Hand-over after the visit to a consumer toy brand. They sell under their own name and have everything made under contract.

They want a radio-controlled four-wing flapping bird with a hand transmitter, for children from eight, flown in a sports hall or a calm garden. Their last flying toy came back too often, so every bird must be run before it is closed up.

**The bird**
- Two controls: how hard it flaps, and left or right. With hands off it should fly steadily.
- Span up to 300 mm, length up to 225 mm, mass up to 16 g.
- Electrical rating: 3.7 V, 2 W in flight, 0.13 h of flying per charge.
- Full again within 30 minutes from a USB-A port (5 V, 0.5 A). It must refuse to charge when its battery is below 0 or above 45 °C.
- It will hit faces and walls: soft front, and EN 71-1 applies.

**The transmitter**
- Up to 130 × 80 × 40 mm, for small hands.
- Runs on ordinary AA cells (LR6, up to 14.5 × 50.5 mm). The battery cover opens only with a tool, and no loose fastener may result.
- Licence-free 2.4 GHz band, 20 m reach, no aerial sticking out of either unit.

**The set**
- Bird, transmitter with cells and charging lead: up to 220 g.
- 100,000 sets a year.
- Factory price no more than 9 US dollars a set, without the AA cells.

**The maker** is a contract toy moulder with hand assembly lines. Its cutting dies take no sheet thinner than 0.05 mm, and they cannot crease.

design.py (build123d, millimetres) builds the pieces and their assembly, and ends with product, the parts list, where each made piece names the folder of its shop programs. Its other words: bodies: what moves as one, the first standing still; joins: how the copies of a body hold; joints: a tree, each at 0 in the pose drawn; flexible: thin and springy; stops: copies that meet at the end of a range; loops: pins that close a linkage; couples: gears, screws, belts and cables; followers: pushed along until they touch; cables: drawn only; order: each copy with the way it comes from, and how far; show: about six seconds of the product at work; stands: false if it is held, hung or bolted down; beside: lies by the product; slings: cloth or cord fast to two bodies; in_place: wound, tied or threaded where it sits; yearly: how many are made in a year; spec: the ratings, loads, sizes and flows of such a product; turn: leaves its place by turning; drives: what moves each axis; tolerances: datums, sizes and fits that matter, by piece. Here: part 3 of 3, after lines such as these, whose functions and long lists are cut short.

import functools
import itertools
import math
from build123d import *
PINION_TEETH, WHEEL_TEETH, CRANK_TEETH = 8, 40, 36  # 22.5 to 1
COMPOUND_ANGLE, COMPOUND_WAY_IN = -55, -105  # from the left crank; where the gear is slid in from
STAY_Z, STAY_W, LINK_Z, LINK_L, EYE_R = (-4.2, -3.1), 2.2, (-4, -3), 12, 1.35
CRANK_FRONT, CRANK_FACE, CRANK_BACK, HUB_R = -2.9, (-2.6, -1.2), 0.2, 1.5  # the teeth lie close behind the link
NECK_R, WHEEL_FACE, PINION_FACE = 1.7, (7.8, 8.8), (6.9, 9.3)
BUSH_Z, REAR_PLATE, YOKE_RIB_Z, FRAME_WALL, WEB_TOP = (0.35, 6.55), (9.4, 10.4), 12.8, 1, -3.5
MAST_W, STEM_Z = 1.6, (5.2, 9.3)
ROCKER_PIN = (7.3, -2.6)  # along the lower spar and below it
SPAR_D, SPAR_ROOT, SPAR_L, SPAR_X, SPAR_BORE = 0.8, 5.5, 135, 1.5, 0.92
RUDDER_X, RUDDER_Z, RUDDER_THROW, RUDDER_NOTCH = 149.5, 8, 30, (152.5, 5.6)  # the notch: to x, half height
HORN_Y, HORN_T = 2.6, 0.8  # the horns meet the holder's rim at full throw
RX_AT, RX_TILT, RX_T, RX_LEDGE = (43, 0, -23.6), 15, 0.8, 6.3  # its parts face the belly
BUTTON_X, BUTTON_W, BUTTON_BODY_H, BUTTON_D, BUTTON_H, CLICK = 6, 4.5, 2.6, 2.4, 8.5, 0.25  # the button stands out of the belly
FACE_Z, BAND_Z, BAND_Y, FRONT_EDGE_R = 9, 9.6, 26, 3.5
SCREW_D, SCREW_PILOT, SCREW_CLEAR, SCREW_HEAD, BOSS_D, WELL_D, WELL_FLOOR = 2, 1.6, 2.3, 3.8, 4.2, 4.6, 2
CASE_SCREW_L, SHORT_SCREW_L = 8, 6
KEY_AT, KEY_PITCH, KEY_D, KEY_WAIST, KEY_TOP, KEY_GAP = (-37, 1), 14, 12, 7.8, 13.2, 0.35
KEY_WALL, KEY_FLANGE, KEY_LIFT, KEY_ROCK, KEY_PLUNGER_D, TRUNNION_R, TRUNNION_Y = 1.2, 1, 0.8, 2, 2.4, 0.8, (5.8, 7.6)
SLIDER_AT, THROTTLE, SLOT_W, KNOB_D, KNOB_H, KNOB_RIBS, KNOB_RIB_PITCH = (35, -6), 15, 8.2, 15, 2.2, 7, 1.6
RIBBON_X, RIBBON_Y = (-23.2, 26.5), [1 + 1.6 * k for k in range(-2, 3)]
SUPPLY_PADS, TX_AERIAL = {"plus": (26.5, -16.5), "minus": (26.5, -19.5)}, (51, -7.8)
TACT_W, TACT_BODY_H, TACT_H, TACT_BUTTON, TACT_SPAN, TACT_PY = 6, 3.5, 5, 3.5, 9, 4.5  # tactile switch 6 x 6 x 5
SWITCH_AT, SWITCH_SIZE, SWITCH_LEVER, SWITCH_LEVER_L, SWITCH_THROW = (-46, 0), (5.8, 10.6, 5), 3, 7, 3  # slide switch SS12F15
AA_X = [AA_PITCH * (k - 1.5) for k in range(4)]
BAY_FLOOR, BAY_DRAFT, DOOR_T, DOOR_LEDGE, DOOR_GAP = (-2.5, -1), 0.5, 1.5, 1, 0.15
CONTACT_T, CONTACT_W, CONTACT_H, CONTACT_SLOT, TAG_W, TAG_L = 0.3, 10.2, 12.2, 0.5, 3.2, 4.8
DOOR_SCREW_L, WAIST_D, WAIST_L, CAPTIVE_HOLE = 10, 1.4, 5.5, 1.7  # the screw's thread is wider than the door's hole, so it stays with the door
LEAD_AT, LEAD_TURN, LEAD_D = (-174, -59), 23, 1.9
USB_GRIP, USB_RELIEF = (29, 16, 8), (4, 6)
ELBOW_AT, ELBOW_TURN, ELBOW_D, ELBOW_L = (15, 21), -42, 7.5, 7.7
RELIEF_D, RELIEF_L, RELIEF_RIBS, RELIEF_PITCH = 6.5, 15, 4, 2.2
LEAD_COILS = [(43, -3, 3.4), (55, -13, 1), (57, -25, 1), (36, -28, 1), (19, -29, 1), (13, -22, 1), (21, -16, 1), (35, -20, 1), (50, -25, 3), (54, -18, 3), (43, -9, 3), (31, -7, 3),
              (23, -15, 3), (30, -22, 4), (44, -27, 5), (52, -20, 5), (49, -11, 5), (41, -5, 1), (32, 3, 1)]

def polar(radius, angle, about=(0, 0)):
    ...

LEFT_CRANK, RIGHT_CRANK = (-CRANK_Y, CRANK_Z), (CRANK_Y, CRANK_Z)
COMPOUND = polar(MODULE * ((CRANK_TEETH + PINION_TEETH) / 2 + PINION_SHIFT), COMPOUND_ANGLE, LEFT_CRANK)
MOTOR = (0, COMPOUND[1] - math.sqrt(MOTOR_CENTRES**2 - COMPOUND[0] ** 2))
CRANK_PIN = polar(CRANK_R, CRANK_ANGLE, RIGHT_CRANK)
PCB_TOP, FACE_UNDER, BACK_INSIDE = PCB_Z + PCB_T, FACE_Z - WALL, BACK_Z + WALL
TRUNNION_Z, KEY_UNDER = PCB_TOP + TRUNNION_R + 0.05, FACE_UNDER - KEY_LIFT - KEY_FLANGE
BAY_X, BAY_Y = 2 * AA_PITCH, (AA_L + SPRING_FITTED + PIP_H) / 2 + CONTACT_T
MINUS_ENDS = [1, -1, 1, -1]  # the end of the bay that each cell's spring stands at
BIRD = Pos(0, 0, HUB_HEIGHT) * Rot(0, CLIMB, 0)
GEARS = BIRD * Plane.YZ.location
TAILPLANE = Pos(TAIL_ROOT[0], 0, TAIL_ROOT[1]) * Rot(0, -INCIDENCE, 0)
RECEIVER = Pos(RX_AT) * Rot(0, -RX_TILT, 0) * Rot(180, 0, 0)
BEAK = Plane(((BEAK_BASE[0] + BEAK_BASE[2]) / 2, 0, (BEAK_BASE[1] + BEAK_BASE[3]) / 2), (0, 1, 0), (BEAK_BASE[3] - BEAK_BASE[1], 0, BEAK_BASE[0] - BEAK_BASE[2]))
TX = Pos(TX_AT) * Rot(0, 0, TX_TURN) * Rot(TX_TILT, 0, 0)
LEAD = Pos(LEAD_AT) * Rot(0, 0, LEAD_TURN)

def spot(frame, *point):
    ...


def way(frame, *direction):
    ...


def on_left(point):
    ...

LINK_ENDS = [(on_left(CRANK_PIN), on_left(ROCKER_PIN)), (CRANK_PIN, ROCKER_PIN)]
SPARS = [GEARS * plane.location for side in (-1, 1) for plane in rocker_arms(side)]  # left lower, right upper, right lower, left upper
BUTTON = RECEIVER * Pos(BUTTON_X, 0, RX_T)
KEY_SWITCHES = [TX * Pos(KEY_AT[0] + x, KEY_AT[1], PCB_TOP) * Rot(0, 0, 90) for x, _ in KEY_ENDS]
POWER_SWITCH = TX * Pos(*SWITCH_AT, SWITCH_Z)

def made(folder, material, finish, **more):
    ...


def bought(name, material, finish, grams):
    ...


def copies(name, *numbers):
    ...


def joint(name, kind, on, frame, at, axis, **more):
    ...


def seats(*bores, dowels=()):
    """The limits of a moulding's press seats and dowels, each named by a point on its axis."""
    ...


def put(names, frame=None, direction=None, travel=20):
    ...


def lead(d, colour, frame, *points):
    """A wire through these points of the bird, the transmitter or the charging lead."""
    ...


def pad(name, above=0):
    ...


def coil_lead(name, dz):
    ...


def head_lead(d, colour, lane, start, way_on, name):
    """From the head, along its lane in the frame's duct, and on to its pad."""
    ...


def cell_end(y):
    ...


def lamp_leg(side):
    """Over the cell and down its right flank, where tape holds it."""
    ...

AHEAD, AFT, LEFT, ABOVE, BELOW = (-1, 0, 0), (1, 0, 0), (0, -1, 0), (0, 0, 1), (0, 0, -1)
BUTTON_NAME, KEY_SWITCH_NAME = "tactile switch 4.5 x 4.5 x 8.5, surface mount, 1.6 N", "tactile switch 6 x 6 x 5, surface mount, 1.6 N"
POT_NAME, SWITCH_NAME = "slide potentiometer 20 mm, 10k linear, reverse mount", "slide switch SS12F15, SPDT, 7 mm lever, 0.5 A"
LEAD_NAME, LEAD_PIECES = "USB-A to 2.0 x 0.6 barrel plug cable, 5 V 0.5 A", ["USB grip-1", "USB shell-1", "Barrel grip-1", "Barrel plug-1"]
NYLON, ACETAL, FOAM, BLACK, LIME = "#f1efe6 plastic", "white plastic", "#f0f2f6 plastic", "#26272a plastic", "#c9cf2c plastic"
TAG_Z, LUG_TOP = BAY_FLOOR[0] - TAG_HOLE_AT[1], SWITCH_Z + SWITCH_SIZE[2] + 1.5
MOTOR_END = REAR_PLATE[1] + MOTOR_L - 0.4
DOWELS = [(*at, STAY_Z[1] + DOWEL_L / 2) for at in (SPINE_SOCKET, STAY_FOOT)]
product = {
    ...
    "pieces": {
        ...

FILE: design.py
        "Spine": bought("pultruded carbon rod 1.2 x 100", "carbon fibre", "black plastic", 0.17),
        "Upper film": made("upper_film", "PET", "#f0552d plastic", flexible=True),
        "Lower film": made("lower_film", "PET", "clear", flexible=True),
        "Spar tape": bought("clear polyester adhesive tape 10 x 0.03, 121 long", "PET", "clear", 0.05) | {"flexible": True},
        "Wing peg": made("wing_peg", "PA6", NYLON),
        "Wing cap": made("wing_cap", "PA6", NYLON),
        "Tailplane": made("tailplane", "foam", "#f8b02a plastic"),
        "Fin": made("fin", "foam", "#b4b5b7 plastic"),
        "Rudder": made("rudder", "foam", "#e4e2da plastic"),
        "Coil holder": made("coil_holder", "PA6", NYLON),
        "Magnet carrier": made("magnet_carrier", "PA6", NYLON),
        "Rudder coil": bought("air-core actuator coil 7 x 5.4 x 2.4, 70 ohm, 3.7 V", "copper", "copper", 0.18),
        "Magnet": {"bought": "MAGNET 3x2"},
        "Receiver board": made("receiver_board", "FR4", "green"),
        "Power button body": bought(BUTTON_NAME, "pa6", "black plastic", 0.1),
        "Power button": bought(BUTTON_NAME, "pom", "black plastic", 0.04),
        "Charge socket": bought("DC barrel socket 2.0 x 0.6, upright, for boards, 5 V 0.5 A", "pa6, brass", "black plastic", 0.15),
        "Flight cell": bought("lithium polymer pouch cell 851215, 3.7 V, 100 mAh, 20C, fast charge 5C, with protection board and thermistor", "foil pouch, lithium polymer", "silver foil", 3),
        "Head lamp": bought("LED 3 mm white, 3 V 20 mA", "epoxy", "clear", 0.08),
        "Rear shell": made("rear_shell", "ABS", BLACK),
        "Front shell": made("front_shell", "ABS", BLACK),
        "Battery door": made("battery_door", "ABS", BLACK),
        "Steering key": made("steering_key", "ABS", LIME),
        "Slider": made("slider", "ABS", LIME),
        "Throttle knob": made("throttle_knob", "ABS", LIME),
        "Main board": made("main_board", "FR4", "green"),
        "Key board": made("key_board", "FR4", "green"),
        "Potentiometer body": bought(POT_NAME, "zinc steel", "zinc steel", 2.1),
        "Potentiometer lever": bought(POT_NAME, "pom", "black plastic", 0.1),
        "Key switch body": bought(KEY_SWITCH_NAME, "pa6", "black plastic", 0.25),
        "Key switch button": bought(KEY_SWITCH_NAME, "pom", "grey plastic", 0.034),
        "Red lamp": bought("LED 3 mm red, 2 V 20 mA", "epoxy", "#b01820 plastic", 0.1),
        "Green lamp": bought("LED 3 mm green, 2.1 V 20 mA", "epoxy", "#14803c plastic", 0.1),
        "Power switch body": bought(SWITCH_NAME, "zinc steel", "zinc steel", 0.8),
        "Power switch lever": bought(SWITCH_NAME, "pom", "black plastic", 0.11),
        "Bridge contact": made("bridge_contact", "steel DC01", "nickel"),
        "Terminal contact": made("terminal_contact", "steel DC01", "nickel"),
        "Cell spring": made("cell_spring", "spring steel", "nickel"),
        "AA cell": {"bought": "CELL AA", "grams": 23},
        "Case screw": {"bought": f"TAPPING {SCREW_D}x{CASE_SCREW_L}"},
        "Short screw": {"bought": f"TAPPING {SCREW_D}x{SHORT_SCREW_L}"},
        "Door screw": bought(f"captive tapping screw {SCREW_D} x {DOOR_SCREW_L}, waist {WAIST_D} x {WAIST_L}", "steel", "zinc steel", 0.25)
        | {"threads": [{"male": True, "d": SCREW_D, "pitch": -0.9, "from": [0, 0, -WAIST_L], "to": [0, 0, -DOOR_SCREW_L]}]},
        "USB grip": bought(LEAD_NAME, "pvc", BLACK, 4.2),
        "USB shell": bought(LEAD_NAME, "steel, nickel plated, pbt", "nickel", 1.4),
        "Barrel grip": bought(LEAD_NAME, "pvc", BLACK, 1),
        "Barrel plug": bought(LEAD_NAME, "brass, nickel plated", "nickel", 0.13),
    },
    "bodies": {
        "frame": ["Body right-1"],
        "wing beat": ["Crank gear-1", "Crank axle-1"],
        "right crank": ["Crank gear-2", "Crank axle-2"],
        "compound gear": ["Compound gear-1"],
        "motor": ["Motor shaft-1", "Pinion-1"],
        "left link": ["Link-1"],
        "right link": ["Link-2"],
        "front rocker": ["Front rocker-1", "Link pin-1", *copies("Spar", 1, 2), *copies("Spar cap", 1, 2), *copies("Spar tape", 1, 2)],
        "rear rocker": ["Rear rocker-1", "Link pin-2", *copies("Spar", 3, 4), *copies("Spar cap", 3, 4), *copies("Spar tape", 3, 4)],
        "rudder": ["Magnet carrier-1", "Magnet-1", "Rudder-1", *copies("Short pin", 1, 2)],
        "power button": ["Power button-1"],
        "throttle": ["Slider-1", "Throttle knob-1", "Potentiometer lever-1"],
        "steering key": ["Steering key-1"],
        "left click": ["Key switch button-1"],
        "right click": ["Key switch button-2"],
        "power switch": ["Power switch lever-1"],
    },
    "joins": [
        *([a, b, "press"] for a, b in (
            ("Pinion-1", "Motor shaft-1"), ("Crank axle-1", "Crank gear-1"), ("Crank axle-2", "Crank gear-2"),
            *((pin, seat) for pin in ("Hub pin-1", "Compound axle-1") for seat in ("Gear frame-1", "Front stay-1")), ("Front stay-1", "Gear frame-1"), ("Motor can-1", "Gear frame-1"),
            ("Link pin-1", "Front rocker-1"), ("Link pin-2", "Rear rocker-1"), ("Short pin-1", "Magnet carrier-1"), ("Short pin-2", "Magnet carrier-1"),
            ("Potentiometer lever-1", "Slider-1"),
            *((plate, "Rear shell-1") for plate in (*copies("Bridge contact", 1, 2, 3), *copies("Terminal contact", 1, 2))))),
        ["Motor can-1", "Gear frame-1", "glue"],  # a bead of epoxy in the sleeve's slit holds the can when the nylon is damp and warm
        *([a, b, "glue"] for a, b in (
            ("Body left-1", "Body right-1"), ("Beak-1", "Body right-1"), ("Beak-1", "Body left-1"), ("Gear frame-1", "Body right-1"), ("Gear frame-1", "Body left-1"),
            ("Wing peg-1", "Wing cap-1"), ("Wing peg-2", "Wing cap-2"), ("Slider-1", "Throttle knob-1"),
            ("Spine-1", "Gear frame-1"), ("Spine-1", "Wing peg-1"), ("Spine-1", "Wing peg-2"), ("Spine-1", "Body right-1"),
            ("Fin-1", "Spine-1"), ("Fin-1", "Body right-1"), ("Fin-1", "Body left-1"), ("Tailplane-1", "Fin-1"), ("Coil holder-1", "Fin-1"), ("Rudder coil-1", "Coil holder-1"),
            ("Magnet-1", "Magnet carrier-1"), ("Rudder-1", "Magnet carrier-1"), ("Receiver board-1", "Body right-1"), ("Flight cell-1", "Body right-1"), ("Head lamp-1", "Body right-1"),
            *zip(copies("Spar", 1, 2, 3, 4), ("Front rocker-1", "Front rocker-1", "Rear rocker-1", "Rear rocker-1")),
            *zip(copies("Spar cap", 1, 2, 3, 4), copies("Spar", 1, 2, 3, 4)),
            *zip(copies("Spar tape", 1, 2, 3, 4), copies("Spar", 1, 2, 3, 4)),
            *zip(copies("Spar tape", 1, 2, 3, 4), ("Lower film-1", "Upper film-1") * 2))),
        *([a, b, "solder"] for a, b in (
            ("Power button body-1", "Receiver board-1"), ("Charge socket-1", "Receiver board-1"), ("Potentiometer body-1", "Main board-1"),
            *((part, "Key board-1") for part in (*copies("Key switch body", 1, 2), "Red lamp-1", "Green lamp-1")),
            *zip(copies("Cell spring", 1, 2, 3, 4), (*copies("Bridge contact", 1, 2, 3), "Terminal contact-2")))),
    ],
    "tolerances": {
        "Gear frame": seats((0, 0, sum(STEM_Z) / 2), (*COMPOUND, REAR_PLATE[1]), *DOWELS),
        "Front stay": seats(*((*at, sum(STAY_Z) / 2) for at in ((0, 0), COMPOUND)), dowels=DOWELS),
        "Crank gear": seats((0, 0, CRANK_FACE[1])),
        "Front rocker": seats((*on_left(ROCKER_PIN), -SPAR_X)),
        "Rear rocker": seats((*ROCKER_PIN, -SPAR_X)),
        "Magnet carrier": seats(*((0, side * HORN_Y, 0) for side in (-1, 1))),
    },
    "joints": [
        joint("wing beat", "hinge", "frame", GEARS, (*LEFT_CRANK, BUSH_Z[0]), ABOVE),
        joint("right crank", "hinge", "frame", GEARS, (*RIGHT_CRANK, BUSH_Z[0]), ABOVE),
        joint("compound gear", "hinge", "frame", GEARS, (*COMPOUND, WHEEL_FACE[0]), ABOVE),
        joint("motor", "hinge", "frame", GEARS, (*MOTOR, REAR_PLATE[1]), ABOVE),
        joint("left link", "hinge", "wing beat", GEARS, (*on_left(CRANK_PIN), sum(LINK_Z) / 2), ABOVE),
        joint("right link", "hinge", "right crank", GEARS, (*CRANK_PIN, sum(LINK_Z) / 2), ABOVE),
        joint("front rocker", "hinge", "frame", GEARS, (0, 0, -SPAR_X), BELOW),
        joint("rear rocker", "hinge", "frame", GEARS, (0, 0, SPAR_X), ABOVE),
        joint("rudder", "hinge", "frame", BIRD, (RUDDER_X, 0, RUDDER_Z), ABOVE, range=[-RUDDER_THROW, RUDDER_THROW]),  # with the coil off, the air stream centres it
        joint("power button", "slide", "frame", BIRD * BUTTON, (0, 0, BUTTON_H), BELOW, range=[0, CLICK]),
        joint("throttle", "slide", "frame", TX, (*SLIDER_AT, FACE_Z), (0, 1, 0), range=[0, THROTTLE], holds_by=["Potentiometer lever-1", "Potentiometer body-1"]),
        joint("steering key", "hinge", "frame", TX, (*KEY_AT, TRUNNION_Z), (0, 1, 0), range=[-KEY_ROCK, KEY_ROCK], holds_by="hand"),  # the domes of its two switches centre it
        joint("left click", "slide", "frame", KEY_SWITCHES[0], (0, 0, TACT_H), BELOW, range=[0, CLICK]),
        joint("right click", "slide", "frame", KEY_SWITCHES[1], (0, 0, TACT_H), BELOW, range=[0, CLICK]),
        joint("power switch", "slide", "frame", POWER_SWITCH, (0, 0, 0), (0, 1, 0), range=[0, SWITCH_THROW], holds_by=["Power switch lever-1", "Power switch body-1"]),  # on at 0
    ],
    "loops": [{"between": [link, arm], "at": spot(GEARS, *ends[1], sum(LINK_Z) / 2), "axis": way(GEARS, *ABOVE)}
              for link, arm, ends in zip(("left link", "right link"), ("front rocker", "rear rocker"), LINK_ENDS)],
    "couples": [  # the motor drives the train; it is listed from the cranks back
        {"follows": "right crank", "drive": "wing beat", "ratio": -1, "between": ["Crank gear-2", "Crank gear-1"]},
        {"follows": "compound gear", "drive": "wing beat", "ratio": -CRANK_TEETH / PINION_TEETH, "between": ["Compound gear-1", "Crank gear-1"]},
        {"follows": "motor", "drive": "compound gear", "ratio": -WHEEL_TEETH / PINION_TEETH, "between": ["Pinion-1", "Compound gear-1"]},
    ],
    "followers": [{"joint": name, "between": [button, "Steering key-1"], "toward": -1} for name, button in zip(("left click", "right click"), copies("Key switch button", 1, 2))],
    "stops": [{"joint": "throttle", "at": at, "between": ["Throttle knob-1", "Front shell-1"]} for at in (0, THROTTLE)]
    + [{"joint": "rudder", "at": at, "between": ["Magnet carrier-1", "Coil holder-1"]} for at in (-RUDDER_THROW, RUDDER_THROW)],
    "slings": [[film, "front rocker", "rear rocker"] for film in ("Upper film-1", "Lower film-1")],  # each film also hangs on the two pegs, and twists under its air load
    "drives": [
        {"joint": "wing beat", "by": ["Motor can-1", "Motor shaft-1"], "rated": 0.006, "peak": 0.012, "speed": 6480, "brake": False},  # through 22.5 to 1, a quarter lost in the gears: 6 mN m at 15 beats a second, 5 at 18
        {"joint": "rudder", "by": ["Rudder coil-1", "Magnet-1"], "rated": 0.00003, "peak": 0.000035, "speed": 300, "brake": False},
    ],
    # Rails of the bird: VBAT, 3.7 V from the flight cell through its protection board, 0.45 A in flight, 0.55 A at launch and about 1 A at stall; +3V3, 40 mA from regulator U3.
    #   Power button SW1 starts U3 through D3, and controller U1 holds it on through R4. A long press, a low cell or five idle minutes let go: then under 5 uA leave the cell.
    #   Motor: low-side switch Q1 with diode D1, pads J2, red and blue 0.6 leads. U1 reads its current at shunt R2, and shuts it off when it has stalled for half a second.
    #   Rudder coil: bridge U4, 55 mA, pads J4, enamelled pair, held to the fin by dots of glue.  Head lamp: U1 through R3, pads D2.  Aerial: 31 mm of wire on J6, with a free end.
    #   VUSB, 5 V from the charging lead at socket J5, reaches only charger U5: 0.27 A up to 4.2 V, lamp D4 lit, and only while the cell's thermistor (white lead, pad J3) reads 0 to 45 C.
    #   The button, zero throttle, a lost signal or a low cell shut Q1 and U4.
    # Rails of the transmitter: 6 V from four AA cells through the power switch, fuse F1 and diode D1, 30 mA; +3V3 from regulator U3 of the main board.
    #   Potentiometer RV1: analogue input of U1.  Key switches and lamps: on the key board, by the five-way ribbon.  Aerial: 31 mm of wire on J3, with a free end.
    "cables": [
        head_lead(0.7, "red pvc", 3, cell_end(3.4), [(17, 3.6, -21.6), (22.5, -1, -21), (25.6, -3, -22.4)], "cell +"),
        head_lead(0.7, "black pvc", 4, cell_end(4.5), [(17, 4.6, -21), (22, -1.6, -20), (25.6, -4.7, -22)], "cell -"),
        head_lead(0.5, "white pvc", 2, cell_end(2.4), [(20, 4.6, -19.6), (39, 3.4, -16.8), (43.8, 3.3, -17.8)], "thermistor"),
        head_lead(0.5, "red pvc", 0, lamp_leg(1), [(21, 6, -21.6), (25.4, 5.1, -22.6)], "lamp +"),
        head_lead(0.5, "black pvc", 1, lamp_leg(-1), [(21, 4.8, -21.2), (25.6, 3.4, -22.4)], "lamp -"),
        *(lead(0.6, colour, BIRD, (MOTOR_END, pad(name)[1], MOTOR[1] + 1.6), (MOTOR_END + 2, pad(name)[1], MOTOR[1] + 1), pad(name)) for name, colour in (("motor +", "red pvc"), ("motor -", "blue pvc"))),
        coil_lead("coil a", 0.16), coil_lead("coil b", -0.16),
        lead(0.5, "red pvc", BIRD, pad("aerial", -RX_T), (44.2, 4.4, -26.2), (39.5, 2.4, -29), (30, 0.8, -31.4), (17, 0, -31)),
        lead(0.8, "red pvc", TX, (AA_X[0], -BAY_Y + CONTACT_T, TAG_Z), (-25, -23.5, TAG_Z), (-34, -21.5, -0.5), (-42, -15, -7), (SWITCH_AT[0], -SWITCH_THROW - 0.2, LUG_TOP)),
        lead(0.8, "red pvc", TX, (SWITCH_AT[0] + 0.7, 0, LUG_TOP), (-38, -2, -7.5), (-33.4, -10, -5), (-33, -17, -1), (-27, -20, 0.2), (0, -19, 0.2), (17, SUPPLY_PADS["plus"][1], 2.5),
             (23, SUPPLY_PADS["plus"][1], 4.4), (*SUPPLY_PADS["plus"], PCB_TOP)),
        lead(0.8, "black pvc", TX, (AA_X[3], -BAY_Y + CONTACT_T, TAG_Z), (23, -25, 3.4), (25, -22, 4), (*SUPPLY_PADS["minus"], PCB_TOP)),
        lead(0.8, "white pvc", TX, (*TX_AERIAL, PCB_TOP), (TX_AERIAL[0] + 1, TX_AERIAL[1] + 4.5, 4.2), (52.5, 6, 4.4), (52.5, 22, 4.4)),
        *(lead(1, "grey pvc", TX, (RIBBON_X[0], y, PCB_TOP), (RIBBON_X[0] + 5, y, 4.4), (1.5, y, 4.4), (RIBBON_X[1] - 5, y, 4.4), (RIBBON_X[1], y, PCB_TOP)) for y in RIBBON_Y),
        lead(LEAD_D, "black pvc", LEAD, (USB_GRIP[0] + USB_RELIEF[1], 0, USB_GRIP[2] / 2), *LEAD_COILS, (*polar(RELIEF_L, ELBOW_TURN, ELBOW_AT), ELBOW_D / 2)),
    ],
    "order": [
        {"group": "main board", "steps": [put("Main board-1"), put(["Potentiometer body-1", "Potentiometer lever-1"], TX, BELOW)]},
        {"group": "key board", "steps": [put("Key board-1"), *(put([f"Key switch body-{k}", f"Key switch button-{k}"], TX, ABOVE) for k in (1, 2)), put(["Red lamp-1", "Green lamp-1"], TX, ABOVE)]},
        {"group": "front", "steps": [put("Front shell-1"), put("Slider-1", TX, BELOW), put("Throttle knob-1", TX, ABOVE)]},
        *({"group": f"contact {k + 1}", "steps": [put(plate), put(f"Cell spring-{k + 1}", TX, (0, -end, 0))]}
          for k, (plate, end) in enumerate(zip((*copies("Bridge contact", 1, 2, 3), "Terminal contact-2"), MINUS_ENDS))),
        put("Rear shell-1"),
        *(put(name, TX, BELOW, 30) for name in ("Terminal contact-1", "@contact 1", "@contact 2", "@contact 3", "@contact 4")),
        put(["Power switch body-1", "Power switch lever-1"], TX, ABOVE, 30), put(copies("Short screw", 1, 2), TX, ABOVE, 30),
        put("@main board", TX, ABOVE), put("@key board", TX, ABOVE), put(copies("Case screw", 5, 6, 7, 8), TX, ABOVE),
        put("Steering key-1", TX, ABOVE), put("@front", TX, ABOVE), put(copies("Case screw", 1, 2, 3, 4), TX, BELOW, 35),
        put(copies("AA cell", 1, 2, 3, 4), TX, BELOW, 30),
        put("Battery door-1", TX, (0, 1, -0.3)) | {"turn": {"at": spot(TX, 0, -BAY_Y - DOOR_LEDGE, BACK_INSIDE), "axis": way(TX, -1, 0, 0), "angle": 12}},
        put("Door screw-1", TX, BELOW),
        {"group": "motor", "steps": [put(["Motor can-1", "Motor shaft-1"]), put("Pinion-1", BIRD, AHEAD)]},
        {"group": "rudder", "steps": [put("Magnet carrier-1"), put("Magnet-1", BIRD, AHEAD), put("Rudder-1", BIRD, AFT)]},
        {"group": "tail", "steps": [put("Fin-1"), put("Tailplane-1", BIRD * TAILPLANE, AFT, 70), put("Coil holder-1", BIRD, AFT, 30), put("Rudder coil-1", BIRD, AFT, 30),
                                    put("@rudder", BIRD, AFT, 30), put("Short pin-1", BIRD, ABOVE), put("Short pin-2", BIRD, BELOW)]},
        {"group": "chassis", "steps": [
            put("Gear frame-1"), put("Crank axle-1", BIRD, AFT), put("Compound gear-1", GEARS, (*polar(1, COMPOUND_WAY_IN), 0)), put("Crank gear-1", BIRD, AHEAD),
            put("Crank axle-2", BIRD, AFT), put("Crank gear-2", BIRD, AHEAD), put(["Hub pin-1", "Compound axle-1"], BIRD, AFT), put("Rear rocker-1", BIRD, AHEAD), put("Front rocker-1", BIRD, AHEAD),
            put(copies("Link", 1, 2), BIRD, AHEAD), put(copies("Link pin", 1, 2), BIRD, AHEAD), put("Front stay-1", BIRD, AHEAD), put("@motor", BIRD, AFT),
            put("Spine-1", BIRD, AFT), put("Wing peg-1", BIRD, AFT, 100), put("Wing peg-2", BIRD, AFT, 40), put("@tail", BIRD, AFT, 40)]},
        {"group": "receiver", "steps": [put("Receiver board-1"), put(["Power button body-1", "Power button-1"], BIRD * RECEIVER, ABOVE), put("Charge socket-1", BIRD * RECEIVER, ABOVE)]},
        {"group": "bird", "steps": [
            put("Body right-1"), put(["@chassis", "@receiver", "Flight cell-1", "Head lamp-1"], BIRD, LEFT, 70),  # these are wired and run in a jig, the cell last, and go into the foam as one
            put("Body left-1", BIRD, LEFT, 60), put("Beak-1", BIRD * BEAK.location, ABOVE),
            put("Lower film-1", BIRD, ABOVE, 30), *(put(f"Spar-{k + 1}", place, ABOVE) for k, place in enumerate(SPARS)),
            *(put(name) | {"in_place": "wound"} for name in copies("Spar tape", 1, 3)), put("Upper film-1", BIRD, ABOVE, 70),  # each tape is folded once round its spar
            *(put(name) | {"in_place": "wound"} for name in copies("Spar tape", 2, 4)), put(copies("Wing cap", 1, 2), BIRD, ABOVE),
            *(put(f"Spar cap-{k + 1}", place, ABOVE) for k, place in enumerate(SPARS))]},
        put("@bird", BIRD, ABOVE, 40),
        put(LEAD_PIECES, LEAD, ABOVE),
    ],
    "show": [
        {"light": True, "seconds": 0.3},
        {"move": {"throttle": THROTTLE / 2, "wing beat": 480}, "seconds": 1, "steady": True},
        {"move": {"throttle": THROTTLE, "wing beat": 1320}, "seconds": 1.2, "steady": True},
        {"move": {"steering key": -KEY_ROCK, "rudder": -RUDDER_THROW, "wing beat": 2060}, "seconds": 1.1, "steady": True},
        {"move": {"steering key": KEY_ROCK, "rudder": RUDDER_THROW, "wing beat": 3120}, "seconds": 1.6, "steady": True},
        {"move": {"steering key": 0, "rudder": 0, "throttle": 0, "wing beat": 3600}, "seconds": 1, "steady": True},
    ],
    "spec": {"grams": 187, "volts": 3.7, "watts": 2, "run_hours": 0.13},  # the bird's 15 g, and estimates of 165 g for the transmitter with its cells and 7 g for the lead
    "beside": LEAD_PIECES,
    "stands": False,  # the bird has no feet and is launched from the hand; the transmitter is held
}
